We sell household appliances, and our customers want floors vacuumed and wiped every day without handling dust each time. We need a robot vacuum and mop, with a dock that charges it and empties it.

1. Volume is 60,000 sets a year, at a middle price.
2. The robot must pass under furniture 110 mm off the floor. Its rigid body must pass and turn between chair legs 400 mm apart.
3. The dock may take 250 x 250 mm of floor and 450 mm of height with its lid shut. Robot and dock together weigh 7 kg at most.
4. It vacuums with a fan suction of 3,000 Pa and wipes in the same run. It holds 300 ml of dust and 240 ml of water. The wiping part comes off by hand for carpets.
5. It travels at 0.25 m/s or more and cleans for 2.5 hours on a charge.
6. It finds its way in the dark, with walls up to 8 m away.
7. It crosses door sills of 15 mm, stops at stairs, and stops driving when lifted.
8. It returns and charges by itself, even when parked 5 degrees askew. The dock empties the bin without a hand and stores at least six full bins.
9. The dock runs on 230 V and draws 850 W at most, through our stock cord of 5.6 mm diameter. It must satisfy IEC 60335-1. No live part may be within reach without a tool.
10. Owners change battery and brushes at home with no more than a screwdriver.
11. We are a plastics moulder with an assembly line. Our presses mould one material at a time, without inserts, and the line works by hand with ordinary drivers. Motors and electronic modules can be bought.

# The design

**What the robot has to push**

I budget 2.5 kg for the robot and 0.4 kg for water and dust, so 28 N on the floor. I plan for at least 16 N on the two driven wheels and at most 12 N on a front caster. On a deep rug I allow a drag of 0.3 of the weight: 8.4 N, or 4.2 N a wheel. The harder case is the 15 mm sill, and I come back to it.

**A body that turns between chair legs**

A body with a square front would reach into corners. At 350 mm wide its front corners lie 175·√2 = 247 mm from the centre, so it needs 495 mm to turn. The chair legs allow 400. I take a round body of 350 mm and let two side brushes reach the corners.

A camera could steer it, but not in the dark. A bought lidar with 8 m of reach sits on the centre and looks out between the deck at 79 mm and a guard band at 87.5 mm. The cap ends at 97.5 mm.

The wheels stand 7 mm behind the centre, so it turns almost on the spot, within a circle of 2 x (175 + 7) = 364 mm. The battery lies ahead of them, the cleaning roller between them, and bin and tank fill most of the rear third, where they pull out backwards.

**Wheels, brushes and roller**

The wheels have a radius of 35 mm. The rug asks 4.2 N x 0.035 m = 0.15 N m of each, and I rate the drive at 0.2. A 370 can motor turns at 5,100 rpm. Two gear stages of 4.8 and 4 would leave 266 rpm and ask 10 mN m of the motor. A third stage of 3.33 makes 64:1, which gives 80 rpm, 0.29 m/s and 3.1 mN m before losses.

The gears alternate between acetal and PA6, so that like doesn't run on like, behind a brass pinion. I limit the motor current to hold the wheel to 0.6 N m. The last mesh then carries 600/16 = 37.5 N on 4.1 mm of face at module 0.8. With a form factor of 0.3 that is about 38 MPa in the PA6 teeth. Moist nylon yields at about 45 MPa and tires well below that, so the limit must stay. If the teeth fail a life test with stalls, their faces must widen.

Each wheel's gear case is also its swing arm. A spring pulls with 8 N at 34 mm from the pivot and the wheel sits at 56 mm, so it presses down with 4.8 N. When the robot is lifted the wheel drops 25 mm, and a switch trips after 21.

The side brushes run at 159 rpm through 20.8:1. Their rated 0.03 N m gives 0.37 N at the 80 mm tips, against my estimate of 0.1 N for each of three tufts. The roller runs at about 1,200 rpm through 9.6:1. Its 0.05 N m is 2.5 N at the blade tips, against some 2 N on a rug.

A roller fixed in the chassis, 21 mm behind the wheels' axis, would be pressed 15 x 21/131 = 2.4 mm into the floor when the caster stands on a sill, and would lose the floor when the wheels do. Roller, motor and housing therefore float as one head on two trunnions, riding on skids, with 2 degrees of swing down and 5 up. A silicone bellows with a 0.5 mm wall joins the head to a fixed frame before the bin's inlet and flexes under the head's own weight.

**Getting onto the sill**

The pan clears the floor by 9 mm. Its front edge rises at 35 degrees, and the caster fork's cheeks form a ramp of 38 degrees, so the sill lifts the front. With a friction of 0.3 the steeper ramp takes up to 12·tan(38° + 17°) = 17 N. The wheels grip with perhaps 0.8 x 16 = 13 N. The motors have enough torque; grip is the limit, here and again where the wheels themselves meet the edge.

**Emptying downwards**

A port in the bin's rear wall would compete with the latch and the charging strips. I put it in the bin's floor, behind a silicone flap that the dock's suction draws open. The air runs through a duct about 60 x 12 mm and a riser of 28.4 mm bore into a bag.

Bag and turbine side by side would take 123 + 117 = 240 mm before the dock's own walls, and so fill the 250 allowed. I stack them instead: ramp and duct, power unit, turbine, then the bag under the lid. At 12 kPa the lid carries π·0.097²·12,000 = 355 N, which a grid of ribs takes: the bending moment is 0.25 x 0.012 x 97² = 28 N mm per mm, so ribs 20 mm apart with a section modulus of 22 mm³ see 26 MPa, and ABS yields at some 40. Magnets hold it shut with 13 N against the gasket.

Two bent strips on the bin meet spring leaves in the dock. Each strip spans 12 degrees of the robot's rim and the leaf meets its middle, so the leaf's centre stays on it for 6 degrees each way. A strip is 36 mm long and the leaves stand 55 mm apart, so no heading shorts them.

**Wiping**

A small pump in the tank drips water into a trough on the mop plate, and six holes pass it to the cloth. A spring presses the plate on the floor with about 1.6 N (0.106 N/mm x 15 mm). The plate hangs on two rubber-tipped posts and pulls off by hand.

**What the presses allow**

At 60,000 a year a steel mould pays for nearly every plastic part. Most are ABS with 2 mm walls, drafted by about 0.6 degrees. The bumper is PC-ABS for knocks. The dock's shell, base, cylinder and bag chamber are flame-retardant ABS, and the motor pod is flame-retardant PP.

One material per shot means that tyres are stretched over six keys on their hubs, bristle tufts are glued into theirs, and the front window is bonded in. Pinions are turned and hobbed, contacts stamped, foam seals die cut, and silicone parts pressed. The roller's core is sawn from an extrusion and its rubber blades are cut from sheet. That makes the blades straight: three blades at 20 turns a second strike the floor 60 times a second, and I accept the hum.

Motors, fan, lidar, pump, sensors, battery, power unit and turbine are bought.

**Assembly, wiring and service**

The chassis takes the cliff sensors and the bumper's switches first, then wheel arms, caster, cleaning head, hoods, brush drives, fan, lidar and main board. The plugs stand along the board's edges. The wheel leads have slack for the arms' swing. Bin, upper shell and bumper follow, then battery, roller and guard from below.

In the dock, the turbine's lead has enough slack to be plugged in while the top is held 130 mm above the lower shell. Four screws then close it from above, at the feet of the bag chamber's hollow legs, some 200 mm below its rim.

The battery sits behind two screws and each side brush on one. The roller's guard unclips.

**Check against the brief**

- Volume: the processes suit it, but the line's hours are to be worked out: some 240 sets a day with 98 screws each. Price: not costed.
- Robot size: met, 350 mm across, 364 mm to turn and 97.5 mm high, bristles aside.
- Dock size: met, 223 x 224 x 394 mm. The open lid leans some 39 mm further back than the dock, so it needs room from the wall when the bag is changed. A further push of 3.5 N on it tips the dock, so the rear feet must move back.
- Mass: 6 kg estimated, to be weighed.
- Suction: met by the fan's rating; less will reach the floor.
- Dust: about 300 ml when filled to the roof, with nothing to spare; to be measured. The chamber holds 100 x 101 x 37 mm = 374 ml, and the filter with the space behind it, the latch shaft and the posts take about 70.
- Water: about 240 ml when filled to the roof, with nothing to spare; to be measured.
- Wiping in the same run, and a mop that comes off by hand: met.
- Speed: met, 0.29 m/s.
- Run time: missed at full power. The fan takes 28 W, the roller 13, the wheels 12, the brushes 4 and the electronics some 5. The battery's 75 Wh against these 62 W gives 1.2 hours. The 2.5 hours need a quiet setting that averages 30 W, to be tested. The rest takes 34 W without the fan, so the roller must slow down too, and cells of 3.4 Ah must raise the pack to 98 Wh, or 39 W. May suction then fall below 3,000 Pa?
- Finding its way in the dark at 8 m: met by the lidar's rating.
- Sill: by these sums missed from a standstill, for lack of grip; to be tested at speed. The robot must back off and take a run: at 0.29 m/s its 2.9 kg carry 0.12 J, less what the knock takes, and over the ramps' 14 mm the grip falls short by (17 - 13) N x 14 mm = 0.06 J. The tyres' tread blocks, now 1.6 mm high, must grow into lugs, found by trial, that hook over the edge.
- Stairs: to be tested. The front cliff sensors look 15 mm ahead of the caster's contact. Braking with 13 N takes 0.12 J / 13 N = 9 mm of that, which leaves about 20 ms to react.
- Lifting: met by the drop switches.
- Return to the dock: to be tested.
- Charging 5 degrees askew: not assured even when the robot stands centred. The flat leaf touches the round rim with its inner edge, 4 mm or 1.4 degrees off its centre, so only 4.6 of the 6 degrees are sure one way. The strips must grow to 48 mm, for 8 - 1.4 = 6.6 degrees and thus 5 mm of sideways error, and move outward with the leaves to clear the latch; whether the robot parks within 5 mm is to be tested. The port, however, shifts 12 mm sideways at 5 degrees and would leak, so the robot must park again before emptying.
- Emptying without a hand: to be tested.
- Storage: met, 2.2 litres or seven bins.
- Power: 800 W for the turbine and 24 V x 1.6 A = 38 W for charging leave 12 W for losses and the turbine's tolerance; to be measured. If that is too little, charging must pause while the turbine runs.
- Cord: it fits, as the clamp squeezes its 5.6 mm to 4.6; the hold is to be tested by the standard's pull and twist.
- Safety standard and live parts: to be tested with the standard's probes, and for heat, damp, insulation and fire. The housing is screwed shut, but under the lifted filter 6.8 mm holes open toward the turbine, the panel's slots for the contacts are 9.5 mm wide, and the hinge's notch at the back leads into the gap beside the bag chamber. The holes must become too fine for the probes, which costs some airflow, and walls inside must close off slots and notch. A dropped wheel cuts the UV-C lamp under the robot, but raising only the front doesn't; the cliff sensors must cut it too.
- Home service: met.
- One material per shot, without inserts: met.
- Hand assembly with ordinary drivers: missed in places. The bin's floor is welded on by ultrasound, gear pins and bushes are pressed in, and the dock's deep screws need a 250 mm driver. The floor must be cemented by hand instead and each tank tested for leaks. Will you add a hand press and long drivers?

None of these changes is in the model that follows. The dock's openings and feet, the lamp's cut-out, the tyres, the pack, the strips and the joint of the bin's floor hold up its release.

design.py (build123d, millimetres) builds the pieces and their assembly, and ends with product, the parts list, where each made piece names the folder of its shop programs. Its other words: bodies: what moves as one, the first standing still; joins: how the copies of a body hold; joints: a tree, each at 0 in the pose drawn; after: joints that move first; lifts_off: kept on by its weight, or free to be pulled out; stops: copies that meet at the end of a range; couples: gears, screws, belts and cables; followers: pushed along until they touch; springs: their two ends; cables: drawn only; order: each copy with the way it comes from, and how far; show: about six seconds of the product at work; comes_out: pulls right out; bends: pressed aside as the other moves; limbs: a latch, tab or flap that bends as part of its piece; carries: the load of its use; yearly: how many are made in a year; spec: the ratings, loads, sizes and flows of such a product; turn: leaves its place by turning; drives: what moves each axis. Part 1 of 5:

FILE: design.py
"""Robot vacuum and mop with its self-emptying dock. The robot's front is -y, its left is +x."""
import math
from functools import cache

from build123d import *


# ---- Mouldings and screws
WALL, DRAFT, PLAY = 2, 0.6, 0.2
SHUT_OFF = 3.5  # the lean of an opening's edge at which the mould's halves shut on each other
BLEND, RIB_BLEND = WALL / 2, WALL / 4  # the rounds in the mouldings' inside corners and at the roots of ribs
BIG, SMALL, TINY = 2.9, 2.2, 1.9  # thread-forming screws
PILOT = {BIG: 2.3, SMALL: 1.75, TINY: 1.5}
CLEAR = {BIG: 3.3, SMALL: 2.5, TINY: 2}
BOSS = {BIG: 6.2, SMALL: 4.6, TINY: 4}
GASKET_T, GASKET_GAP = 2, 1.4  # foam under the ducts, squeezed by 30%
GROMMET_HOLE = 3.6

# ---- The robot's skin
STRIP_R, SKIRT_R, SEAM_R = 175, 172.5, 171
SKIRT_Z, SEAM_Z, CREST_Z, TOP_Z, CAP_Z = 20, 65, 80.5, 79, 97.5
DISC_R, RIM_R = 153, 158.5
DECK_Z, LEDGE_Z, TURRET_SEAT_Z = 76.5, 74.2, 72
BUMPER_WALL, BUMPER_END, BUMPER_FOOT, BUMPER_TRAVEL = 2.4, 4, 22.6, 4
SHELL_START = 11.5  # the flanks begin here, behind the bumper's ends
STRIP_TOP, STRIP_FLANGE_R = 32, 166
STRIP_SCREWS, STRIP_SCREW_R = (-55, -41, -18.5, 18.5, 41, 55), 168.5
WINDOW_X, WINDOW_Z, PANE = 138, (33.5, 61), 1.4
OVAL_Y, OVAL_Z, OVAL = -44, 48.5, (20, 28)
GROOVE_Y, GROOVE_Z, GROOVE_PITCH, GROOVES, GROOVE_H = (20, 111), 33.5, 5.6, 5, 2.8
EXHAUST_Y, SPEAKER_HOLES_Y, SPEAKER_ANGLE, SPEAKER_Z = (65, 94), (34, 38, 42, 46), 104, 42
BUTTONS = {"Start button": (-119.5, 25), "Home button": (-88, 19)}  # y, diameter
KEY_H, KEY_TRAVEL, KEY_FLOAT = 5, 0.3, 0.4  # the buttons rest on their switches, captive between deck and top disc
KEY_FLANGE_Z = DECK_Z + 0.1 - KEY_FLOAT
TURRET_R, TURRET_RING_R, TURRET_BAND_Z, CAP_R, CAP_T = 37, 40.5, 87.5, 33.5, 0.6
TURRET_SCREWS, TURRET_SCREW_R = (60, 180, 300), 45
SPRUE_HOLE, SHELL_SPRUE, DOCK_SPRUE, CYLINDER_SPRUE = 8, (0, 60), (37, 2), (0, -82)  # sprues are drilled off
# The bumper slides back and swivels on two tongues at its nose. Lugs stop its ends, and tongues under the chassis hold them down.
LUG_X, LUG_Y, LUG_PLAY, TONGUE_X, END_TONGUE, BUMPER_SWIVEL = 159.5, -8, 2.1, 18, (158.5, -18), 0.7
RECEIVER_X, RECEIVER_Z, RECEIVER_D = 15, 69, 3.2  # the eyes by which it backs into the dock

# ---- Chassis
PAN_Z, PAN_R, TRAY_R, TRAY_Y, RIM_Z, FLANK_Z = 9, 150, 165.5, 4.5, 24, 40
FLOOR_Z = PAN_Z + WALL
BAY_X, BAY_Y, BAY_TOP = (-124, 66), 60, 61
SHELL_POSTS, SHELL_POST_Z = [(54, -103), (-54, -103), (146, 56), (-146, 56)], 60
BATTERY, BATTERY_Y, BATTERY_ROOF = (135, 37, 38), -65.5, 52  # 4S2P pack of 18650 cells
BATTERY_SCREWS = [(75.5, -68), (-75.5, -68)]
CUP_R, CUP_BORE, CUP_Z = 4, 4.8, 13.2  # cups in the cover sink the screws' heads, so that the pan slides over a sill
BOARD_Z, BOARD_T, BOARD_SCREWS = 60, 1.6, [(56, -58), (-56, -58), (22, -108), (-22, -108)]
# The main board's side-entry plugs: x, y of the mouth on the board's edge, and the heading of the cable from +x.
PLUG_Z, PLUGS = 64, {
    "battery": (72, -82, 0), "left wheel": (72, -62, 0), "right wheel": (-72, -62, 180), "wall": (-72, -82, 180),
    "left brush": (45, -113, 0), "right brush": (-45, -113, 180), "left cliff": (45, -123, 0), "right cliff": (-45, -123, 180),
    "left front cliff": (31, -132, 270), "right front cliff": (-31, -132, 270), "left bumper": (20, -132, 270), "right bumper": (-20, -132, 270), "tof": (0, -132, 270),
    "speaker": (48, -49, 90), "fan": (37, -49, 90), "roller": (26, -49, 90), "lidar": (0, -49, 90), "homing": (-18, -49, 90), "lamp": (-33, -49, 90), "bin": (-45, -49, 90)}
BOARD_OUTLINE = [(-72, -49), (-72, -94), (-45, -94), (-45, -132), (45, -132), (45, -94), (72, -94), (72, -49)]
LIDAR_Z, LIDAR_POSTS, LIDAR_MOTOR = 54, [(24, -33), (-24, -33), (47, -3.5), (-47, -3.5)], (-40, -22)
CASTER_Y, CASTER_TRAIL, CASTER_R, CASTER_ROOF, STEM_TOP = -131, 7, 10, 27, 37
CASTER_HUB = 13.6  # leaves end play in the fork for the gate's scar
CASTER_SKIRT_Z, CASTER_NOSE, CASTER_RAMP, CASTER_SOLE = 14, 15, 38, 4  # the cheeks slope down from the skirt, and lift the roller onto a sill
STEM_D, STEM_HEAD, STEM_FOOT = 4, (6.4, 1.2), 20.4
TOF_SCREWS = [(13, -139), (-13, -139)]
CLIFFS, CLIFF_Z = [(19.5, 148), (-19.5, 148), (60.5, 155), (-60.5, 155)], 17  # bearing from the front, radius
SWITCH_ANGLE, SWITCH_R, SWITCH_Z = 27, 162.6, 26  # a touch on a flank moves its own switch 2.7 and the other 0.8; they change over at 2
SWITCH_H, SWITCH_PEG, SWITCH_SCREW = 5.8, (3.25, 3.5), (-3.25, 3.5)  # the two holes of a subminiature microswitch
LEVER_AT, LEVER_L, LEVER_FREE, LEVER_PRESSED = (-5.5, -0.05), 14.5, 28, 11
RETURN_ANGLE, RETURN_R, RETURN_Z = 12, 151.65, 29
LAMP_AT, LAMP_SCREW, LAMP_Z = (-52, -22), 19, 17
FAN_AT, FAN_R, FAN_Z, FAN_H, FAN_SCREWS, FAN_BOSS_Z = (104, 82), 32, 39.2, 22, [(134, 61), (108, 119), (75, 61)], 35
FAN_DUCT_Z = SKIRT_Z + WALL + GASKET_GAP
OUTLET_Y, OUTLET_Z, THROAT_X, THROAT_Z = (118, 138), (28, 54), (-31, 39), (27, 40)

# ---- Gears
FINE, COARSE, SHIFT = 0.6, 0.8, 0.3
PINION_T, WHEEL_T, SMALL_T, FINAL_T, BRUSH_T, ROLLER_T = 10, 48, 12, 40, 52, 24
STAGE_1 = FINE * (PINION_T + WHEEL_T) / 2
STAGE_2 = FINE * (SMALL_T + WHEEL_T) / 2
PINION_Z, PINION_L, GEAR_A_Z, GEAR_B_Z, CASE_DEPTH = 2.6, 4.2, 3.2, 7, 11.2  # from the motor's face
PINION_LEAD, FLAT_DEPTH = 0.2, 0.3  # for a D shaft
# The faces of the 370, 310 and 385 can motors: bearing boss, distance between the screws, their thread, shaft
WHEEL_FACE, BRUSH_FACE, ROLLER_FACE = (6.4, 17, 3, 2), (6.4, 17, 2, 2), (10, 16, 2.5, 2.3)
MOTOR_SCREWS = {3: (0.5, 5.6, 2.4), 2.5: (0.45, 5, 2.1), 2: (0.4, 4, 1.6)}  # ISO 7045: pitch, and the head's diameter and height
PIN_D, PIN_L, SHAFT_D, SHAFT_FLATS = 2, 16, 10, 7
SHAFT_PLAY, NYLON_PLAY = 0.03, 0.08  # a side, in the bush: of an acetal shaft, and of a PA6 one, which swells in room air
GEAR_WEB, GATE_WELL = 1.8, 0.6  # a plain gear's web is sunk on the gate's side too
PIN_SLOT = 0.2  # a cover's second pin seat is a slot, longer by this each way, as the two mouldings shrink differently
FIRST_GEAR, SECOND_GEAR, IDLER_GEAR = (FINE, 3, 7.6), (COARSE, 3.2, 8.1), (None, 3.9, 3.9)  # module of the small gear, face of the large one, length
BUSH, BUSH_END = (10, 13, 8), -7.2  # ISO 2795 plain bearing

WHEEL_R, WHEEL_W, HUB_R, AXLE_Y, TREAD_BLOCKS = 35, 20, 31, 7, 24
TYRE_KEYS = range(30, 360, 60)
ARM_X, PIVOT_Z, ARM_DEPTH, ARM_DROP = 130, 30, 15.4, 26
ARM_L = STAGE_1 + STAGE_2 + COARSE * (SMALL_T + FINAL_T) / 2
ARM_RISE = math.degrees(math.asin((WHEEL_R - PIVOT_Z) / ARM_L))
PIVOT_Y = AXLE_Y - ARM_L * math.cos(math.radians(ARM_RISE))
ARM_LOBES = [(0, 14.5), (STAGE_1, 17.6), (ARM_L, 19.6)]
ARM_SCREWS = [(-11.3, 0), (44.5, 17.6), (44.5, -17.6)]
SPRING_PEG, FINGER, PEG_D, SPRING_X = (-1.5, 34), (-6.5, 24), 4.2, 137.5
PEG_GROOVE, PEG_GROOVE_W, PEG_GROOVE_R = 0.8, 1.2, 2.6  # seats the spring's hook: depth, width and the radius of its floor
SADDLES = [(100, 14.2), (127.3, 14.4)]  # x, radius
WELL_X, WELL_Y, HOOD_STEP, HOOD_DECK, HOOD_TOP = (107.5, 150.2), (-32.3, 44), 54.65, 51, 73
HOOD_SCREWS = [(112, -72.5), (101, 45), (122, 51)]
# The hooks reach 7.5 beyond the fitted length, into the peg's groove and the post's notch: stretched by 43.5, the spring pulls with 8 N and presses its wheel down
# with 4.8 N. Rated thrust adds 3 N; the lighter wheel bears over 8 N, so both arms stay on their upper stops.
WHEEL_SPRING = dict(wire=0.7, outer=7, active_coils=52, free_length=48, fitted_length=84, ends="hooks")
RETURN_SPRING = dict(wire=0.4, outer=6, active_coils=8, free_length=26, fitted_length=18, ends="closed")

BRUSH_AT, BRUSH_REACH, BRUSH_ARMS, BRUSH_PHASE = (108, -96), 80, 3, {1: -7, -1: 5}  # phase in teeth of the last gear
BRUSH_CASE_Z, BRUSH_HEADING, BRUSH_HUB_Z = 24.5, 26, 8
BRUSH_STAGE = FINE * (SMALL_T + BRUSH_T) / 2
BRUSH_LOBES = [(0, 18.6), (BRUSH_STAGE, 17.6), (BRUSH_STAGE + STAGE_1, 14.5)]
BRUSH_EARS = [(33, 19.5), (33, -19.5), (55.5, 0)]

# ---- Roller
ROLLER_Y, ROLLER_Z, ROLLER_R, ROLLER_CORE_R, ROLLER_L, ROLLER_HEX = 28, 19.6, 20.1, 10, 147, 12  # its tips sweep the floor by 0.5
TUNNEL_X, TUNNEL_R, DRIVE_X, DRIVE_SLOPE = 83.7, 21, 84, 25
DRIVE_L = STAGE_1 + STAGE_2 + FINE * (WHEEL_T + ROLLER_T) / 2
DRIVE_LOBES = [(0, 14.5), (STAGE_1, 17.6), (STAGE_1 + STAGE_2, 17.6), (DRIVE_L, 10.6)]
DRIVE_SCREWS = [(-11.3, 0), (26.4, 16.5), (26.4, -16.5)]
DRIVE_FEET, FOOT_Z = [(78.5, -2), (90, 45.5)], 20
# Housing, drive, roller and guard are the cleaning head. It trails on two trunnions and rides on the guard's skids: the roller sinks 2 and rises 5.
HEAD_PIVOT, HEAD_SWING, TRUNNION_D = (-30, 17.65), (-2, 5), 4.4
HEAD_ARMS, HEAD_STOP_Y, HEAD_OPENING = [(-80, -1), (31, 1)], -2, (-84.6, 97.5, 0.3, 55.4)  # arms: x, and the side of the trunnion
CLAMP_OFFSET, CLAMP_SCREWS_Y, CLAMP_T, SKID_X = 5.4, (-37, -11), 2.5, 79
SPIGOT_Y, SPIGOT_L, THROAT_NOTCH, THROAT_SILL = 53, 2, 5.4, SKIRT_Z + 0.6  # the notch in the bay's wall is so much wider than the throat on each side
BELLOWS_WALL, BELLOWS_DEPTH, BELLOWS_FOLD, BELLOWS_GRIP = 0.5, 7, (88, 58), 0.1  # 30 Shore A; the angles of the fold's front and rear flank
FRAME_Y, FRAME_TOP, FRAME_LAP, FRAME_RIM, FRAME_RIB = (BAY_Y + 0.3, 61.3), 56, 3.6, 1.2, 6  # the throat frame's plate, and its lap over the bay's wall
GUARD_CLIPS_FRONT, GUARD_CLIPS_REAR, CLIP_Z, GUARD_Y = (-25, 60), (-72, 56), 22, (1, 54.6)
GUARD_CLIPS = [(GUARD_CLIPS_FRONT, GUARD_Y[0], -1, 0), (GUARD_CLIPS_REAR, GUARD_Y[1] - 0.15, 1, 0.6)]  # x, y, the hook's side and its ramp
MOUTH, LIP_Y, LIP_T = (152, 35), 47.6, 1.2  # the guard's opening, and the rubber lip behind it

BIN_FACE_X, BIN_X, BIN_Y, BIN_TOP, BIN_DIVIDE = 125, (-123, 63.5), 63, 61, -39
BIN_MOUTH, BIN_LID_Z, BIN_CORNER, FILL_AT, PUMP_AT = (-33, 57, 70, 148), 62, 5, (-92, 96), (-54, 92)
BIN_HINGE, BIN_EARS, BIN_PIN, BIN_LID_SWING = (61.8, 62.9), [(-30, -1), (54, 1)], (1.5, 9), 103  # ears: x of the outer face, and its side
LID_CLIP_X, LID_CLIP_Y, LID_CLIP_Z, LID_CLIP_BEND = 9, BIN_MOUTH[3] - 0.6, 53, 5
INLET_FLAP_Z, INLET_FLAP_T, INLET_FLAP_SWING = (24.5, 41.5, 47), 0.5, 70  # free edge, root and top
REBATE, WIRE_SLOT, WIRE_COVER_TOP = 1, (14.1, 160.8), 64.6  # the rear wall stands on the floor by this ledge, so the weld closes all round
FILTER_X, FILTER_SEAT_X, FILTER_SEAT_Y = (45.1, 55.1), 57.3, (75, 143)
# A strip is 36 long and the dock's leaves stand 55 apart, so no heading shorts them. The sunk band that holds it runs on to the bin's edge.
STRIP_Z, STRIP_H, STRIP_T, STRIP_SEAT_R, STRIP_ARC, BAND_END = 47, 8, 0.4, 171.1, (4.6, 16.6), 45.8
STRIP_BEND, STRIP_TAB = 0.8, 5
PORT_Y, PORT, PORT_ROOF, FLAP_SWING = 142, (48, 24), 22, 55
FLAP_STUDS, FLAP_ROOT = [(12, PORT_Y - 7.7), (-12, PORT_Y - 7.7)], PORT_Y - 5.2
FLAP_T, FLAP_SET, FLAP_GRIP = 1.9, 0.9, 0.3  # 70 Shore A; its free edge is moulded so far beyond its seat, and its studs so much short
LATCH_Y, LATCH_Z, LATCH_W, LATCH_TRAVEL = (160, 168), 40, 18, 4
MOP_POSTS, MOP_R, MOP_Z, MOP_T, MOP_POST_TOP = [(-70, 78), (28, 92)], 116, 7, 3, 48.3
MOP_LIFT, MOP_REACH, MOP_TOE = 2.5, 2.5, 1.4  # above its place on the ramp; below the floor; the plate's rim above the cloth's face
MOP_RAMP = (8.8, 34)  # length and angle of the turned-up rear edge
TROUGH_Y, DRIP_HOLES, MOP_SPRUE = 72.3, range(-70, 71, 28), (0, 104)
MOP_SPRING = dict(wire=0.4, outer=6, active_coils=12, free_length=40, fitted_length=18, ends="closed")
MOP_SPRING_AT, MOP_TOP = (-21, 87), MOP_Z + MOP_T + 1.8
PLUG_X = -54  # the bin's four-pole connector

DOCK_Y, DOCK_TURN = 200, 22
DOCK_R, DOCK_DRAFT, DOCK_WALL = 107.8, 0.53, 2.4
BLEND_SUNK = 0.08  # the rounds inside the dock's wall are let into it
DOCK_FOOT, DOCK_FLOOR, DOCK_LIP, OVERHANG_Z, DOCK_SEAM, LID_Z, DOCK_H = 1, 18, 5, 120, 180, 385, 394
RECESS_Y, PANEL_Y, PANEL_BULGE, PANEL_X = -13, -22, 3.5, 107
LIGHT_Z, NOTCH_W, HINGE_NOTCH = 138, 36, (104, 373.5)
VENT_D, VENT_PITCH, VENT_COLUMNS, VENT_ROWS, VENT_TOP = 3.2, 6, 31, 11, 173.5
POCKET_X, POCKET_Y, POCKET_TOP, CORD_Y, CORD_Z = 38, 113, 68, 105.5, 7
HINGE_Y, HINGE_Z, LID_SWING = 103.5, 383, 100
DOCK_POSTS, BASE_SCREWS = [(84, 4), (-84, 4), (48, 70), (-48, 70)], [(64, -8), (-64, -8), (76, 50), (-76, 50)]
DOCK_FEET = [(52, -72), (-52, -72), (58, 72), (-58, 72)]
RISER_Y, RISER_D, CHAMBER_Z, CHAMBER_R, CHAMBER_TOP, INLET_Z = 73, 32, 246, 97, 388.6, 350
RISER_WALL, RISER_L = 1.8, CHAMBER_Z - DOCK_FLOOR - 0.3
RISER_LEAD, RISER_LEAD_ANGLE, RISER_EDGE = 2.4, 17, 0.4  # lead-in for the O-ring to ISO 3601-2, with rounded edges
POD_Y, POD_R, POD_Z, POD_SCREWS, POD_SCREW_R = -8, 58.5, 129, (0, 120, 240), 66
SUPPLY_Y, SUPPLY_SCREW, INLET_SCREWS = 24, 46, [(26, 72), (-26, 72)]
CONTACT_X, CONTACT_Y, CONTACT_SCREW_Z, CONTACT_T = 31.5, -17.5, 80, 0.4
CONTACT_W = 8
RECESS_WINDOW, PANEL_HOOKS = (46, 40, 114), (52, 102)  # half width, sill and head; heights of the hooks
DUCT_X, DUCT_Z, INLET_FOOT = 32, DOCK_FOOT + WALL + GASKET_GAP, CHAMBER_Z + WALL + GASKET_GAP
DOCK_PORT, DOCK_PORT_Y, HUMP_Z, DUCT_ROOF = (54, 30), PORT_Y + 3 - DOCK_Y, 17.6, 15.3  # a hump in the ramp keeps the duct 12 high
HUMP_Y, PORT_BEAD_Z = DOCK_PORT_Y - DOCK_PORT[1] / 2 - 3.4, DUCT_ROOF - 1.6
PORT_LIP = (SKIRT_Z - 2, SKIRT_Z + 0.6, 38)  # root, free edge and flare of the port seal's lip
PANEL_SCREWS, PANEL_SCREW_Z = [(52, -18), (-52, -18)], 122.8  # from inside: no hand opens the way to the mains
CORD_CLAMP, CORD_GRIP, CORD_D = (29, 56, 30), 4.6, 5.6  # the cord is squeezed between saddle and bar
CORD_SCREWS = [(CORD_CLAMP[0] + s * 6.2, CORD_CLAMP[1]) for s in (1, -1)]
FILTER_Z, BAG_Z, BAG_RIBS = CHAMBER_Z + WALL + 3, 262.6, (-115, -75, -50, -25, 0, 25, 50, 75, 115)  # ribs leave the air a way round the bag and under the filter
POD_RIB_Z, TURBINE_PLUG = POD_Z + WALL + 8, (0, 32, 53)
RISER_SEAL_Z, SENSOR_LEAD_AT = CHAMBER_Z - 4, (34, 58)
MAGNET, MAGNET_ANGLE, MAGNET_R, LID_RIBS, LID_RIB_Z = (6, 2), 16, 103.6, range(-70, 71, 20), 384.8
BEACON, BEACON_Z, BEACON_Y, BEACON_SCREW = (84, 28), 98, -8.5, 37
BEAM_X, BAFFLE_Y, BAFFLE_EAR = 14, -21.6, 1.5
DOCK_PLUGS = {"supply": (-24, 9), "contacts": (-8, 9), "light": (8, 9), "bag": (22, 9)}  # on the dock board's back

SIDES = (1, -1)
ALONG_X = Plane.YZ  # sketch in (y, z), height along x
ALONG_Y = Plane.XZ  # sketch in (x, z), height along -y


def sin(a): return math.sin(math.radians(a))
def cos(a): return math.cos(math.radians(a))
def tan(a): return math.tan(math.radians(a))
def bearing(angle, r, y=0): return r * sin(angle), y - r * cos(angle)  # angle from the front, toward +x
def skin_r(z): return SKIRT_R + (SEAM_R - SKIRT_R) * (z - SKIRT_Z) / (SEAM_Z - SKIRT_Z)
def dock_r(z): return DOCK_R + z * tan(DOCK_DRAFT)
def recess_wall(z): return 3.1 - 1.15 * z / (OVERHANG_Z + DOCK_WALL - 0.6)  # its thickness, drafted on the inside
def ramp_z(y): return DOCK_FLOOR + (DOCK_LIP - DOCK_FLOOR) * (y - RECESS_Y) / (-DOCK_R - RECESS_Y)


# ---------------------------------------------------------------- Sketches and features

def outline(points):
    """A closed sketch through (x, y) or (x, y, corner radius)."""
    corners = []
    for before, here, after in zip(points[-1:] + points[:-1], points, points[1:] + points[:1]):
        p = Vector(*here[:2])
        if len(here) < 3 or not here[2]:
            corners.append([p])
            continue
        u, v = (Vector(*before[:2]) - p).normalized(), (Vector(*after[:2]) - p).normalized()
        half = u.get_angle(v) / 2
        reach = here[2] / tan(half)
        corners.append([p + u * reach, p + (u + v).normalized() * (here[2] / sin(half) - here[2]), p + v * reach])
    edges = []
    for a, b in zip(corners, corners[1:] + corners[:1]):
        if len(a) == 3:
            edges.append(Edge.make_three_point_arc(*a))
        if (b[0] - a[-1]).length > 1e-6:
            edges.append(Edge.make_line(a[-1], b[0]))
    face = Face(Wire(edges))
    return Sketch([face if face.normal_at().Z > 0 else -face])


def rect(x0, x1, y0, y1, r=0):
    return outline([(x0, y0, r), (x1, y0, r), (x1, y1, r), (x0, y1, r)])


def oblong(x, y, w, h, r=0):
    return rect(x - w / 2, x + w / 2, y - h / 2, y + h / 2, r)


def disc(x, y, r):
    return Sketch([Face(Wire.make_circle(r, Plane((x, y, 0))))])


def discs(points, r):
    return [disc(x, y, r) for x, y in points]


def ring(x, y, inner, outer):
    return disc(x, y, outer) - disc(x, y, inner)


def keyed(r):
    """A circle with two flats."""
    return disc(0, 0, r) & rect(-0.8 * r, 0.8 * r, -2 * r, 2 * r)


def hexagon(flats):
    return outline([bearing(30 + 60 * k, flats / 2 / cos(30)) for k in range(6)])


def strap(a, b, w):
    """A bar with round ends from a to b."""
    run = Vector(*b) - Vector(*a)
    return Pos(*a) * Rot(Z=math.degrees(math.atan2(run.Y, run.X))) * rect(-w / 2, run.length + w / 2, -w / 2, w / 2, w / 2)


def lobes(chain, inset=0):
    """The outline of a gear case: circles (x, r) in a row, joined by their tangents."""
    on = lambda k, a, s=1: (chain[k][0] + (chain[k][1] - inset) * sin(a), s * (chain[k][1] - inset) * cos(a))
    lean = [math.degrees(math.asin((r0 - r1) / (x1 - x0))) for (x0, r0), (x1, r1) in zip(chain, chain[1:])]
    edges = [Edge.make_three_point_arc(on(0, lean[0], -1), on(0, -90), on(0, lean[0])),
             Edge.make_three_point_arc(on(-1, lean[-1]), on(-1, 90), on(-1, lean[-1], -1))]
    for s in SIDES:
        edges += [Edge.make_line(on(k, a, s), on(k + 1, a, s)) for k, a in enumerate(lean)]
        edges += [Edge.make_three_point_arc(on(k, a, s), on(k, (a + b) / 2, s), on(k, b, s)) for k, (a, b) in enumerate(zip(lean, lean[1:]), 1)]
    face = Face(Wire(edges))
    return Sketch([face if face.normal_at().Z > 0 else -face])


@cache
def teeth(module, count, driver):
    """Involute teeth, 20 degrees. A driver is shifted out and has a tooth on x; a driven wheel has a gap there."""
    shift, backlash = (SHIFT, 0.05) if driver else (-SHIFT, 0.09)
    pitch = module * count / 2
    base, tip, root = pitch * cos(20), pitch + module * (1 + shift), pitch - module * (1.25 - shift)
    involute = lambda r: math.tan(a := math.acos(min(base / r, 1))) - a
    half = lambda r: (math.pi / 2 + 2 * shift * tan(20)) / count - backlash / 2 / pitch + involute(pitch) - involute(r)
    at = lambda r, a: (r * math.cos(a), r * math.sin(a))
    foot, step, edges = max(base, root), 2 * math.pi / count, []
    for k in range(count):
        a = step * (k if driver else k + 0.5)
        for s in SIDES:
            edges.append(Edge.make_three_point_arc(*(at(r, a + s * half(r)) for r in (foot, (foot + tip) / 2, tip))))
            if foot > root:
                edges.append(Edge.make_line(at(root, a + s * half(foot)), at(foot, a + s * half(foot))))
        edges += [Edge.make_line(at(tip, a - half(tip)), at(tip, a + half(tip))), Edge.make_line(at(root, a + half(foot)), at(root, a + step - half(foot)))]
    face = Face(Wire(edges))
    return Sketch([face if face.normal_at().Z > 0 else -face])


def drawn(sketches, start, end, draft=DRAFT, plane=Plane.XY):
    """The sketches, true at start, extruded to end and narrowing by the draft on the way."""
    solids = []
    for sketch in sketches if isinstance(sketches, list) else [sketches]:
        for face in sketch.faces():
            body = Solid.extrude(face.moved(Location((0, 0, start))), (0, 0, end - start))
            if draft:
                walls = [f for f in body.faces() if abs(f.normal_at().Z) < 0.5]
                body = body.draft(walls, Plane((0, 0, start), z_dir=(0, 0, end - start)), draft)
            solids.append(body.moved(plane.location))
    return solids[0] if len(solids) == 1 else Part(solids)


def block(x0, x1, y0, y1, z0, z1):
    return drawn(rect(x0, x1, y0, y1), z0, z1, 0)


def turned(profile, y=0, x=0):
    """The profile (r, z) revolved about an upright axis."""
    return Solid.revolve((Plane.XZ * outline(profile)).face(), 360, Axis.Z).moved(Location((x, y, 0), (0, 0, 90)))


def edges_at(shape, level):
    return [e for e in shape.edges() if all(abs((e @ t).Z - level) < 1e-4 for t in (0, 0.5, 1))]


def eased(body, level, r=BLEND):
    """The body with the edges of its end at that level rounded."""
    return Part([s.fillet(r, edges_at(s, level)) for s in body.solids()])


def rooted(body, level, r=BLEND):
    """What stands on a floor at that level, or hangs from a roof, with a round foot and a sliver of that floor."""
    solids = []
    for solid in body.solids():
        way = math.copysign(1, solid.center().Z - level)
        wall = solid.split(Plane((0, 0, level), z_dir=(0, 0, way)))
        root = wall.faces().sort_by(Axis.Z)[0 if way > 0 else -1]
        rim = root.outer_wire().offset_2d(1.2 * r)
        joined = wall.fuse(Solid.extrude(Face(rim), (0, 0, -way * r / 2))).solids()[0]
        solids.append(joined.fillet(r, [e for e in edges_at(joined, level) if rim.distance_to(e @ 0.5) > r]))
    return Part(solids)


def pad(*extrusion, blend=None, r=BLEND, **how):
    """blend: the level of the floor or roof that it is blended into."""
    body = drawn(*extrusion, **how)
    add((body if blend is None else rooted(body, blend, r)).solids())


def pocket(*extrusion, blend=None, r=BLEND, **how):
    """blend: the level of its blind end, where the corners are round."""
    body = drawn(*extrusion, **how)
    cut(body if blend is None else eased(body, blend, r))


def cut(*tools):
    add([s for tool in tools for s in tool.solids()], mode=Mode.SUBTRACT)


def keep(tool):
    add(tool, mode=Mode.INTERSECT)


def steel_step(plan, ledge, parting):
    """The leaning steel that reaches from the parting to a ledge. The wall beside it is drafted the same way."""
    return drawn(plan, ledge, parting, -SHUT_OFF)


def bosses(points, root, top, screw, depth=None, blend=None):
    """Screw bosses from root to top, cored down to the root unless a depth is given."""
    pad(discs(points, BOSS[screw] / 2), top, root, -DRAFT, blend=blend)
    pilots(points, top, top + math.copysign(depth, root - top) if depth else root, screw)


def pilots(points, mouth, bottom, screw):
    pocket(discs(points, PILOT[screw] / 2), mouth, bottom, 0.55)


def holes(points, z0, z1, screw):
    pocket(discs(points, CLEAR[screw] / 2), z0, z1, 0)


def sleeve(inner, outer, z0, z1):
    """A plain tube, as of a spring, ring or gasket."""
    with BuildPart() as part:
        pad(ring(0, 0, inner / 2, outer / 2), z0, z1, 0)
    return part.part


def flat(sketch, thickness):
    with BuildPart() as part:
        pad(sketch, 0, thickness, 0)
    return part.part


# ---------------------------------------------------------------- Frames of the modules

def arm_frame(side):
    """On the pivot, at the arm's inner face: x along the arm, z outward."""
    return Plane((side * ARM_X, PIVOT_Y, PIVOT_Z), x_dir=(0, cos(ARM_RISE), sin(ARM_RISE)), z_dir=(side, 0, 0)).location


def on_arm(u, v, drop=0):
    """(y, z) of a point of the arm."""
    a = ARM_RISE - drop
    return PIVOT_Y + u * cos(a) - v * sin(a), PIVOT_Z + u * sin(a) + v * cos(a)


def on_head(y, z, swing):
    """The height now of a point of the cleaning head that is at z after that swing."""
    return HEAD_PIVOT[1] + (z - HEAD_PIVOT[1] - (y - HEAD_PIVOT[0]) * sin(swing)) / cos(swing)


def brush_frame(side):
    """On the brush's axis, under its gear case: x toward the motor."""
    return Plane((side * BRUSH_AT[0], BRUSH_AT[1], BRUSH_CASE_Z), x_dir=(-side * cos(BRUSH_HEADING), -sin(BRUSH_HEADING), 0), z_dir=(0, 0, 1)).location


def spot(frame, x=0, y=0, z=0):
    return tuple((frame * Pos(x, y, z)).position)


def radial(angle, r, z=0):
    """At a bearing from the front, with -y pointing outward."""
    return Rot(Z=angle) * Pos(0, -r, z)


DRIVE_AT = (ROLLER_Y - DRIVE_L * cos(DRIVE_SLOPE), ROLLER_Z + DRIVE_L * sin(DRIVE_SLOPE))  # the roller motor's axis
DRIVE_PLAN = Pos(*DRIVE_AT) * Rot(Z=-DRIVE_SLOPE)
DRIVE_CASE = Pos(DRIVE_X, 0, 0) * ALONG_X.location
DRIVE = DRIVE_CASE * DRIVE_PLAN
ROLLER = Pos(0, ROLLER_Y, ROLLER_Z) * ALONG_X.location * Rot(Z=-DRIVE_SLOPE)
DOCK = Rot(Z=-DOCK_TURN) * Pos(0, DOCK_Y, 0)
BRUSH_BOSSES = [spot(brush_frame(s), *ear)[:2] for s in SIDES for ear in BRUSH_EARS]
HOOD_BOSSES = [(s * x, y) for s in SIDES for x, y in HOOD_SCREWS]
LAMP_SCREWS = [(LAMP_AT[0] + s * LAMP_SCREW, LAMP_AT[1]) for s in SIDES]
SPRING_Y, SPRING_Z = on_arm(*SPRING_PEG)[0] + PEG_D / 2 + 0.05, on_arm(*SPRING_PEG)[1]
FINGER_Y = on_arm(*FINGER)[0]
DROP_SWITCH = (117, on_arm(*FINGER, ARM_DROP)[0] + 5.15)  # the finger trips it 21 mm down, near the end of the wheel's 25
DROP_PEG, DROP_SCREW = ((DROP_SWITCH[0] + x, DROP_SWITCH[1] + y) for x, y in (SWITCH_PEG, SWITCH_SCREW))
CLAMP_BOSSES = [(x + s * CLAMP_OFFSET, y) for x, s in HEAD_ARMS for y in CLAMP_SCREWS_Y]
INLET_FLAP = Plane((0, BIN_Y + 1.86 + INLET_FLAP_T, INLET_FLAP_Z[0]), x_dir=(1, 0, 0), z_dir=(0, -cos(DRAFT), sin(DRAFT)))
BUMPER_SWITCH_SCREWS = [spot(radial(s * SWITCH_ANGLE, SWITCH_R), *SWITCH_SCREW)[:2] for s in SIDES]
MAGNETS = [bearing(s * MAGNET_ANGLE, MAGNET_R) for s in SIDES]
GROOVE_LEVELS = [GROOVE_Z + k * GROOVE_PITCH for k in range(GROOVES)]


# ---------------------------------------------------------------- The robot's body

def rim_profile(wall, foot, inner_end):
    """The section of skirt and rim, from the skirt's foot up and over the crest, and back on the inside."""
    return [(skin_r(foot) - wall, foot), (skin_r(foot), foot), (SEAM_R, SEAM_Z), (SEAM_R - 0.25, SEAM_Z), (170.4, 72, 16), (167.9, CREST_Z, 3.4), (163.2, CREST_Z, 2.5),
            (RIM_R + 0.1, DECK_Z), *inner_end, (163.8, 78.2, 1), (166.3, 78.2, 1.5), (168.2, 71.5, 14), (SEAM_R - wall, SEAM_Z)]


def skin(inset=0, z0=SKIRT_Z, z1=SEAM_Z):
    """The cone of the robot's side."""
    return turned([(0, z0), (skin_r(z0) - inset, z0), (skin_r(z1) - inset, z1), (0, z1)])


def band(z0, z1, depth, ease=0.3):
    """A ring-shaped cutter that sinks into the robot's side, with eased flanks."""
    return turned([(skin_r(z0) - depth, z0 + ease), (skin_r(z0) + depth, z0 - ease), (skin_r(z1) + depth, z1 + ease), (skin_r(z1) - depth, z1 - ease)])


def battery_ears(play=0):
    """The cover's plate with its two broad ears."""
    x, y, reach = BATTERY[0] / 2 + 4 + play, BATTERY[1] / 2 + 3.5 + play, BATTERY_SCREWS[0][0] + 4.5 + play
    half = [(x, -y, 2), (x, -15 - play, 2), (reach, -7.5 - play, 3), (reach, 2.5 + play, 3), (x, 10 + play, 2), (x, y, 2)]
    return outline([(s * u, BATTERY_Y + v, r) for s in SIDES for u, v, r in half[::s]])


def tray():
    """The outside of the pan and its flanks."""
    return turned([(0, PAN_Z), (PAN_R, PAN_Z), (TRAY_R, SKIRT_Z), (TRAY_R - 0.65, 80), (0, 80)], TRAY_Y)


def wheel_well(side):
    (x0, x1), (y0, y1) = WELL_X, WELL_Y
    well = [(x0, y0, BLEND), (ARM_X - 0.2, y0), (ARM_X - 0.2, -65), (146, -65), (148.4, -61), (148.4, -54), (x1, -54), (x1, y1, BLEND), (x0, y1, BLEND)]
    return drawn(outline([(side * x, *rest) for x, *rest in well]), PIVOT_Z + 0.5, PAN_Z - 1)


def head_opening():
    """With room for the guard's clips."""
    plan = rect(*HEAD_OPENING) + [*(rect(x - 7.2, x + 7.2, GUARD_Y[1] - 1, BAY_Y - 2.7) for x in GUARD_CLIPS_REAR), *(rect(x - 4.6, x + 4.6, GUARD_Y[0] - 1.4, GUARD_Y[0]) for x in GUARD_CLIPS_FRONT)]
    return drawn(plan, PAN_Z - 1, FLOOR_Z + BLEND, 0)


def socket_pocket():
    """For the battery's socket."""
    return drawn(oblong(BATTERY[0] / 2, BATTERY_Y, 12, 10), BATTERY_ROOF - 14, BATTERY_ROOF + 3, -SHUT_OFF)


def peg_window(side):
    """The opening under a bumper spring's peg."""
    at, top = radial(side * RETURN_ANGLE, RETURN_R), RETURN_Z - 0.8
    return drawn(at * rect(-2.9, 2.9, -12, 2), top, PAN_Z - 1, -SHUT_OFF) & drawn(at * rect(-8, 8, -16, 0.05), top, PAN_Z - 1, -DRAFT)


def tongue_pockets():
    """For the bumper's tongues, at its nose and its ends."""
    nose = [rect(s * TONGUE_X - 4.5, s * TONGUE_X + 4.5, -172, -151.6) for s in SIDES]
    ends = [rect(s * (END_TONGUE[0] - 2.5), s * 172, END_TONGUE[1] - 4.5, END_TONGUE[1] + 4.5 + BUMPER_TRAVEL) for s in SIDES]
    return drawn(nose + ends, 22.9, PAN_Z - 1, -DRAFT)


def make_chassis():
    room = turned([(0, FLOOR_Z), (PAN_R - 0.6, FLOOR_Z), (TRAY_R - 2.3, SKIRT_Z + 0.8), (TRAY_R - 1.98, 50), (0, 50)], TRAY_Y)
    under_rear = eased(drawn(rect(-200, 200, BAY_Y - 0.2, 200), PAN_Z - 2, SKIRT_Z + 0.1), SKIRT_Z + 0.1)
    length, width, _ = BATTERY
    hubs = [(s * BRUSH_AT[0], BRUSH_AT[1]) for s in SIDES]
    with BuildPart() as chassis:
        # the pan, with its raised rear and its flanks behind the bumper's ends
        pad(disc(0, TRAY_Y, TRAY_R + 8), PAN_Z - 1, FLANK_Z, 0)
        cut(room - rooted(drawn(rect(-200, 200, BAY_Y - 2.1, 200), PAN_Z, SKIRT_Z + WALL), FLOOR_Z))
        pocket([rect(-200, 200, -200, -28), rect(-200, 200, 55, 200)], FLANK_Z + 1, RIM_Z)
        # bin bay
        bay = drawn(rect(BAY_X[0] - WALL, BAY_X[1] + WALL, BAY_Y - WALL, 108), BAY_TOP, PAN_Z, -DRAFT)
        add([rooted(bay, FLOOR_Z), rooted(bay, SKIRT_Z + WALL) & block(-200, 200, BAY_Y, 200, SKIRT_Z, SKIRT_Z + 2 * WALL)])
        pad([rect(PLUG_X + s * 5.2, PLUG_X + s * 6.6, 56.2, BAY_Y - 1) for s in SIDES], BAY_TOP, PAN_Z, -DRAFT)
        # wheel wells and the saddles of the arms
        for s in SIDES:
            pad(rect(s * (WELL_X[0] - WALL), s * (WELL_X[1] + WALL), WELL_Y[0] - 1.7, WELL_Y[1] + WALL), PIVOT_Z, PAN_Z, -DRAFT, blend=FLOOR_Z)
            pad(rect(s * WELL_X[1], s * (WELL_X[1] + WALL), -54, WELL_Y[0]), PIVOT_Z, PAN_Z, -DRAFT)
            pad([rect(s * x, s * (x + 2.3), -66.5, WELL_Y[0]) for x, _ in SADDLES], PIVOT_Z, PAN_Z, -DRAFT, blend=FLOOR_Z, r=RIB_BLEND)
        # roofs over the battery, its cover, the caster, the brush hubs and the bumper's tongues
        pad(oblong(0, BATTERY_Y, length + 4.4, width + 4.4, 2), BATTERY_ROOF + WALL, PAN_Z, -DRAFT)
        pad(battery_ears(2), FLOOR_Z + WALL, PAN_Z, 0)
        pad(disc(0, CASTER_Y, 23), CASTER_ROOF + WALL, PAN_Z, -DRAFT, blend=FLOOR_Z)
        pad(disc(0, CASTER_Y, 4.2), STEM_TOP, CASTER_ROOF, -DRAFT, blend=CASTER_ROOF + WALL)
        pad(discs(hubs, 26), 19, PAN_Z, -DRAFT, blend=FLOOR_Z)
        pad([rect(s * TONGUE_X - 6.5, s * TONGUE_X + 6.5, -170, -149.6) for s in SIDES], 24.9, PAN_Z, -DRAFT)
        pad([rect(s * (END_TONGUE[0] - 4.5), s * 170, END_TONGUE[1] - 6.5, END_TONGUE[1] + 6.5 + BUMPER_TRAVEL) for s in SIDES], 24.9, PAN_Z, -DRAFT)
        # seats of the sensors, switches and bumper springs
        pad([radial(*c) * oblong(0, 0, 15, 10, 1.5) for c in CLIFFS], CLIFF_Z + 9, PAN_Z, -DRAFT)
        for s in SIDES:
            switch, spring = radial(s * SWITCH_ANGLE, SWITCH_R), radial(s * RETURN_ANGLE, RETURN_R)
            pad(switch * rect(-6.4, 6.4, 2.3, 4.7), SWITCH_Z, PAN_Z, -DRAFT)
            pad(switch * disc(*SWITCH_PEG, 0.93), SWITCH_Z, SWITCH_Z + 3, 0)
            pad(spring * rect(-5, 5, 0.05, 2), RETURN_Z + 3.3, PAN_Z, -DRAFT)
            pad(spring * outline([(-2.5, 1), (-2.5, -7), (-1.8, -8.5), (1.8, -8.5), (2.5, -7), (2.5, 1)]), RETURN_Z - 0.8, RETURN_Z + 0.8, 0)  # the spring grips this peg
        # ribs across the pan, and the saddles of the cleaning head
        pad([rect(-100, 100, -41.2, -40), rect(-0.6, 0.6, -44, -8), rect(-0.6, 0.6, -109, -86)], FLOOR_Z + 6, PAN_Z, -DRAFT, blend=FLOOR_Z, r=RIB_BLEND)
        pad([rect(x + s * 1.5, x + s * 3.7, *CLAMP_SCREWS_Y) for x, s in HEAD_ARMS], FOOT_Z, PAN_Z, -DRAFT, blend=FLOOR_Z, r=RIB_BLEND)
        pad(rect(-5, 5, -82, -80.5), BOARD_Z, BATTERY_ROOF + WALL, -DRAFT)
        # bosses and posts
        pad(discs(SHELL_POSTS, 5), SHELL_POST_Z, PAN_Z, -DRAFT, blend=FLOOR_Z)
        pad(discs(BOARD_SCREWS[2:], 3.4), BOARD_Z, PAN_Z, -DRAFT, blend=FLOOR_Z)
        pad(discs(LIDAR_POSTS, 3.4), LIDAR_Z, PAN_Z, -DRAFT, blend=FLOOR_Z)
        pad(discs(BUMPER_SWITCH_SCREWS, BOSS[TINY] / 2), SWITCH_Z, PAN_Z, -DRAFT)
        pad(discs(BATTERY_SCREWS, CUP_R + PLAY + WALL), CUP_Z + WALL, FLOOR_Z, -DRAFT)
        pad(discs(BATTERY_SCREWS, 2.4), CUP_Z + 8, CUP_Z, -DRAFT)
        for points, top, r in ((HOOD_BOSSES, PIVOT_Z, BLEND), (BRUSH_BOSSES, BRUSH_CASE_Z + CASE_DEPTH - WALL, BLEND), (CLAMP_BOSSES, FOOT_Z, RIB_BLEND)):
            pad(discs(points, BOSS[BIG] / 2), top, PAN_Z, -DRAFT, blend=FLOOR_Z, r=r)
        pad(discs(FAN_SCREWS, BOSS[BIG] / 2), FAN_BOSS_Z, PAN_Z, -DRAFT)
        bosses(BOARD_SCREWS[:2], BATTERY_ROOF + WALL - 0.8, BOARD_Z, SMALL, blend=BATTERY_ROOF + WALL)
        bosses(TOF_SCREWS, CASTER_ROOF + WALL, STEM_TOP, SMALL, blend=CASTER_ROOF + WALL)
        bosses(LAMP_SCREWS, FLOOR_Z, LAMP_Z, SMALL)
        keep(tray())
        cut(under_rear)
        # the bay is open below and behind; the bin slides on two ledges
        pocket(rect(*BAY_X, BAY_Y + 0.3, 200, 1.5 * BLEND), SKIRT_Z - 1, BAY_TOP + 1, -0.55)
        for s, x, reach in ((1, BAY_X[0], 5), (-1, BAY_X[1], 7)):
            ledge = [(-1.8, 1), (-1.8, -2.1), (reach, -2.1), (reach, -0.1), (0.05, -0.1), (0.03, 1)]
            pad(outline([(x + s * u, SKIRT_Z + v) for u, v in ledge]), 1 - BAY_Y, -104, 0, ALONG_Y)
            add(block(x, x + s * reach, BAY_Y - 1, BAY_Y + 0.35, SKIRT_Z - 1, SKIRT_Z + 1))
        pocket(rect(THROAT_X[0] - THROAT_NOTCH, THROAT_X[1] + THROAT_NOTCH, BAY_Y - 4, BAY_Y + 1), THROAT_SILL, BAY_TOP + 1, -DRAFT)
        # openings
        for s in SIDES:
            cut(wheel_well(s))
            for x, r in SADDLES:
                pocket(disc(PIVOT_Y, PIVOT_Z, r), s * (x - 1), s * (x + 3), 0, ALONG_X)
        pocket(oblong(0, BATTERY_Y, length + 0.3, width + 0.3, 1.2), BATTERY_ROOF, PAN_Z - 1, -DRAFT, blend=BATTERY_ROOF)
        pocket(battery_ears(PLAY), PAN_Z - 1, FLOOR_Z, 0)
        pocket(discs(BATTERY_SCREWS, CUP_R + PLAY), CUP_Z, PAN_Z, -DRAFT)
        cut(socket_pocket())
        pocket(disc(0, CASTER_Y, 21), CASTER_ROOF, PAN_Z - 1, -DRAFT, blend=CASTER_ROOF)
        pocket(disc(0, CASTER_Y, 2.08), STEM_TOP + 0.5, CASTER_ROOF - 1, -0.55)
        pocket(discs(hubs, 24), 17, PAN_Z - 1, -DRAFT, blend=17)
        pocket(discs(hubs, 8.6), 16, 20, 0)
        cut(tongue_pockets(), *map(peg_window, SIDES))
        (y, z), r = HEAD_PIVOT, TRUNNION_D / 2 + 0.1
        for x, s in HEAD_ARMS:
            pocket(outline([(y - r - 0.06, FOOT_Z + 1), (y - r, z - r + 0.05, r - 0.05), (y + r, z - r + 0.05, r - 0.05), (y + r + 0.06, FOOT_Z + 1)]), x + s, x + s * 4.2, 0, ALONG_X)
        pocket([radial(*c) * oblong(0, 0, 12, 7, 0.5) for c in CLIFFS], CLIFF_Z, CLIFF_Z + 10, -DRAFT)
        pocket([radial(*c) * oblong(0, 0, 10, 5, 0.5) for c in CLIFFS], CLIFF_Z + 0.5, PAN_Z - 1, -DRAFT)
        cut(head_opening())
        pocket(oblong(*LAMP_AT, 20, 8, 2), PAN_Z - 1, FLOOR_Z + 0.01, 0)
        pocket(disc(0, SPEAKER_Z, 10.05), 158, 172, 0, Plane(Rot(Z=SPEAKER_ANGLE) * ALONG_Y.location))
        # screw holes; the tall posts are cored from below
        pocket(discs(SHELL_POSTS, 3.2), SHELL_POST_Z - WALL, PAN_Z - 1, -DRAFT)
        holes(SHELL_POSTS, SHELL_POST_Z - 3, SHELL_POST_Z + 1, BIG)
        for points, top in ((BOARD_SCREWS[2:], BOARD_Z), (LIDAR_POSTS, LIDAR_Z)):
            pocket(discs(points, 1.9), top - 8.5, PAN_Z - 1, -DRAFT)
            pilots(points, top, top - 7, SMALL)
        blind = HOOD_BOSSES[::3]  # over the brush hubs
        pilots(blind, PIVOT_Z, 19, BIG)
        for points, top in (([p for p in HOOD_BOSSES if p not in blind], PIVOT_Z), (BRUSH_BOSSES, BRUSH_CASE_Z + CASE_DEPTH - WALL), (FAN_SCREWS, FAN_BOSS_Z), (CLAMP_BOSSES, FOOT_Z)):
            pilots(points, top, PAN_Z - 1, BIG)
        pilots(BATTERY_SCREWS, CUP_Z, CUP_Z + 6.5, SMALL)
        pilots(BUMPER_SWITCH_SCREWS, SWITCH_Z, SWITCH_Z - 5.2, TINY)
    return chassis.part

def groove_tools(side):
    """The five grooves of a flank; on the left, the exhaust slots and the speaker's holes in them."""
    reach = dict(start=side * 110, end=side * 180, draft=0, plane=ALONG_X)
    tools = [band(z - GROOVE_H / 2, z + GROOVE_H / 2, 0.9) & drawn(rect(*GROOVE_Y, z - 1.6, z + 1.6, 1.6), **reach) for z in GROOVE_LEVELS]
    if side > 0:
        tools += [band(z - 0.9, z + 0.9, 3, 0.15) & drawn(rect(*EXHAUST_Y, z - 2, z + 2), **reach) for z in GROOVE_LEVELS]
        tools += [drawn(disc(y, z, 0.9), **reach) - skin(2.6) for y in SPEAKER_HOLES_Y for z in GROOVE_LEVELS[1:3]]
    return tools


def receiver_holes():
    return [drawn(disc(s * RECEIVER_X, RECEIVER_Z, RECEIVER_D / 2), -166, -200, 0, ALONG_Y) for s in SIDES]


def behind_bumper():
    """The room of the rear rim and the flanks."""
    return drawn(rect(-200, 200, SHELL_START - 0.3, 220), SKIRT_Z - 1, CREST_Z + 1, 0.55)


def doorway():
    return drawn(rect(-BIN_FACE_X - 0.4, BIN_FACE_X + 0.4, 60, 220), SEAM_Z, SKIRT_Z - 1, -0.55)


def make_upper_shell():
    under = DECK_Z - WALL
    deck = [(31.5, TURRET_SEAT_Z - WALL), (52, TURRET_SEAT_Z - WALL), (52.4, under, BLEND), (149.6, under, BLEND), (150, LEDGE_Z - WALL), (RIM_R + 0.5, LEDGE_Z - WALL), (RIM_R + 0.5, LEDGE_Z),
            (152, LEDGE_Z), (151.8, DECK_Z), (50.4, DECK_Z), (50, TURRET_SEAT_Z), (34.2, TURRET_SEAT_Z), (34, TOP_Z - 0.6), (31.9, TOP_Z - 0.6)]
    apron = [(150, LEDGE_Z), (150, LEDGE_Z - WALL), (163, LEDGE_Z - WALL, BLEND), (163.5, FLANK_Z + 0.2), (165.2, FLANK_Z + 0.2), (164.8, LEDGE_Z)]
    with BuildPart() as shell:
        # rear rim and flanks, with the bin's doorway
        add(turned(rim_profile(WALL, SKIRT_Z, [(RIM_R, LEDGE_Z - WALL), (160.4, LEDGE_Z - WALL), (160.6, 75.4)])))
        keep(behind_bumper())
        cut(doorway())
        cut(*groove_tools(1), *groove_tools(-1), *receiver_holes())
        # deck, and the apron behind the bumper
        add(turned(deck))
        add((turned(apron, TRAY_Y) & drawn(rect(-200, 200, -200, SHELL_START - 0.6), LEDGE_Z, FLANK_Z)) - drawn(rect(-200, 200, -220, -26), 64, FLANK_Z - 1, -DRAFT) - drawn(disc(0, 0, 155), 60, 80, 0))
        # ribs: those that press the bin's lid shut as it slides in, those over the cliff sensors, and across the deck
        lid = BIN_LID_Z + WALL + 0.05
        ramp = drawn(outline([(70, lid - 1), (114, lid - 1), (138, lid + 3), (138, DECK_Z), (70, DECK_Z)]), -70, 70, 0, ALONG_X)
        add([drawn(rect(x - 0.6, x + 0.6, 76, 136), lid, under + 0.5, -DRAFT) & ramp for x in (-20, 40)])
        for a, r in CLIFFS:
            pad(radial(a, r) * oblong(math.copysign(4.6, a), 0, 1.5, 5), CLIFF_Z + 12.2, under + 0.5 if r < 150 else LEDGE_Z - 1, -DRAFT)
        pad([rect(-90, 90, -66.6, -65.4), rect(-100, 60, 66.4, 67.6)], under - 2.5, under + 0.5, -DRAFT)
        # the floors of the buttons' wells, and the screw bosses
        pad([disc(0, y, d / 2 + 2.9) for y, d in BUTTONS.values()], under + 0.5, under - 1.8, 0)
        seats = [bearing(a, TURRET_SCREW_R) for a in TURRET_SCREWS]
        pad(discs(seats, BOSS[SMALL] / 2), TURRET_SEAT_Z - 8, TURRET_SEAT_Z - 1, -DRAFT)
        bosses(SHELL_POSTS, under + 0.3, SHELL_POST_Z, BIG, 13)
        pilots(seats, TURRET_SEAT_Z, TURRET_SEAT_Z - 6.5, SMALL)
        # each button lies in a well, with its stem through the floor
        pocket([disc(0, y, d / 2 + 1.4) for y, d in BUTTONS.values()], under + 0.01, DECK_Z + 1, -8)
        pocket([disc(0, y, 1.7) for y, _ in BUTTONS.values()] + [disc(*SHELL_SPRUE, SPRUE_HOLE / 2)], under - 2, DECK_Z + 1, 0)
        pocket([rect(s * (LUG_X - 1 - LUG_PLAY), s * (LUG_X + 1 + LUG_PLAY), LUG_Y - 3.05, LUG_Y + 3.05 + BUMPER_TRAVEL) for s in SIDES], LEDGE_Z - 3, LEDGE_Z + 1, 0)
    return shell.part


def make_top_disc():
    low = DECK_Z + 0.1  # on adhesive tape
    with BuildPart() as top:
        add(turned([(TURRET_RING_R + PLAY, low), (DISC_R, low), (DISC_R, TOP_Z, 1.2), (TURRET_RING_R + PLAY, TOP_Z, 0.5)]))
        cut(*(turned([(0, low - 1), (d / 2 + PLAY, low - 1), (d / 2 + PLAY, TOP_Z - 0.6), (d / 2 + 1.4, TOP_Z + 0.6), (0, TOP_Z + 0.6)], y) for y, d in BUTTONS.values()))
    return top.part


def make_button(name):
    r, flange = BUTTONS[name][1] / 2, KEY_FLANGE_Z
    with BuildPart() as button:
        add(turned([(0, TOP_Z), (r - 0.1, TOP_Z, 0.6), (r, flange), (r + 1.2, flange), (r + 1.2, flange - 1.3), (r - 1.5, flange - 1.3), (r - 1.6, TOP_Z - 1.6), (0, TOP_Z - 1.6)]))
        pad(disc(0, 0, 1.3), BOARD_Z + BOARD_T + KEY_H, TOP_Z - 1, -DRAFT)
        cut(block(r + 0.6, r + 2, -r, r, flange - 2, flange + 1))  # a flat that keeps the gate's scar off the well
    return button.part


def make_turret_guard():
    seat, foot = TURRET_SEAT_Z, TURRET_R + 0.3
    screws = [bearing(a, TURRET_SCREW_R) for a in TURRET_SCREWS]
    with BuildPart() as guard:
        add(turned([(0, CAP_Z - CAP_T - 0.1), (CAP_R + 0.1, CAP_Z - CAP_T - 0.1), (CAP_R + 0.1, CAP_Z), (TURRET_R - 0.3, CAP_Z, 2.8), (TURRET_R, TURRET_BAND_Z), (TURRET_R - 2.1, TURRET_BAND_Z), (TURRET_R - 2.3, CAP_Z - 2.7, 1), (0, CAP_Z - 2.7)]))
        add(turned([(foot + 0.3, seat), (TURRET_RING_R, seat), (TURRET_RING_R - 0.1, TOP_Z, 0.5), (foot + 1.4, TOP_Z), (foot + 0.2, TOP_Z - 1)]))
        # four posts, blended into the band; they lean by 3 degrees, as the mould's halves shut between them
        post = [(TURRET_R - 1.9, seat), (foot + 1, seat), (foot + 1, TOP_Z - 1.5), (foot + 0.2, TOP_Z - 1), (TURRET_R, TURRET_BAND_Z), (TURRET_R - 2.1, TURRET_BAND_Z)]
        half = [(1.23, seat - 1), (1.4, TURRET_BAND_Z - 0.05, 2), (3.6, TURRET_BAND_Z + 0.05), (3.6, TURRET_BAND_Z + 1)]
        front = outline([(s * x, *rest) for s in SIDES for x, *rest in half[::s]])
        add([turned(post) & drawn(front, 30, 42, 0, Plane(Rot(Z=a) * ALONG_Y.location)) for a in range(0, 360, 90)])
        pad([Rot(Z=a) * rect(-4, 4, -TURRET_SCREW_R - 4, -TURRET_RING_R + 1, 1) for a in TURRET_SCREWS], seat, seat + WALL, 0)
        holes(screws, seat - 1, seat + 3, SMALL)
    return guard.part


def make_turret_cap():
    return flat(disc(0, 0, CAP_R), CAP_T)


def window_shape(gap):
    """The front pane, or with a gap the recess that takes it."""
    z0, z1 = WINDOW_Z[0] - gap, WINDOW_Z[1] + gap
    return band(z0, z1, PANE + gap / 2, 0.04) & drawn(rect(-WINDOW_X - gap, WINDOW_X + gap, z0 - 0.2, z1 + 0.2, 3), 80, 190, 0, ALONG_Y)


def window_opening():
    return band(WINDOW_Z[0] + 3, WINDOW_Z[1] - 3, 3.2) & drawn(rect(-WINDOW_X + 6, WINDOW_X - 6, 0, 80), 80, 190, 0, ALONG_Y)


def oval_tool():
    return drawn(oblong(OVAL_Y, OVAL_Z, *OVAL, OVAL[0] / 2), -157, -200, -4, ALONG_X)


def bumper_room():
    """All that lies ahead of the bumper's ends."""
    return drawn(rect(-200, 200, -220, BUMPER_END + 0.3), BUMPER_FOOT - 1, CREST_Z + 1, 0.55)


def make_bumper():
    screws = [bearing(a, STRIP_SCREW_R) for a in STRIP_SCREWS]
    under = LEDGE_Z + PLAY
    with BuildPart() as bumper:
        add(turned(rim_profile(BUMPER_WALL, BUMPER_FOOT, [(RIM_R, under), (161.3, under), (161.5, 76)])))
        keep(bumper_room())
        cut(window_shape(0.1), window_opening(), oval_tool())
        # screw bosses for the strip, each with a gusset above it that closes the rim's hollow
        pad(discs(screws, BOSS[SMALL] / 2), BUMPER_FOOT, BUMPER_FOOT + 8, -DRAFT)
        add([turned([(165, under), (168.6, under), (167, 79), (165, 79)]) & block(x - 3, x + 3, -200, 0, 0, 90) for x, _ in screws])
        pilots(screws, BUMPER_FOOT, BUMPER_FOOT + 6.5, SMALL)
        pad([oblong(s * LUG_X, LUG_Y, 2, 6) for s in SIDES], under + 0.5, under - 2.6, 0)
        pad(rect(-4.5, 4.5, -skin_r(BUMPER_FOOT) - 0.01, 1 - SKIRT_R), BUMPER_FOOT, BUMPER_FOOT + 2.4, 0)  # a flat for the gate
    return bumper.part


def make_front_window():
    with BuildPart() as pane:
        add(window_shape(0) & skin())
    return pane.part


def strip_room():
    """All that lies ahead of the strip's ends."""
    return drawn(rect(-200, 200, -220, -1.7), STRIP_TOP + 1, SKIRT_Z - 1, SHUT_OFF)
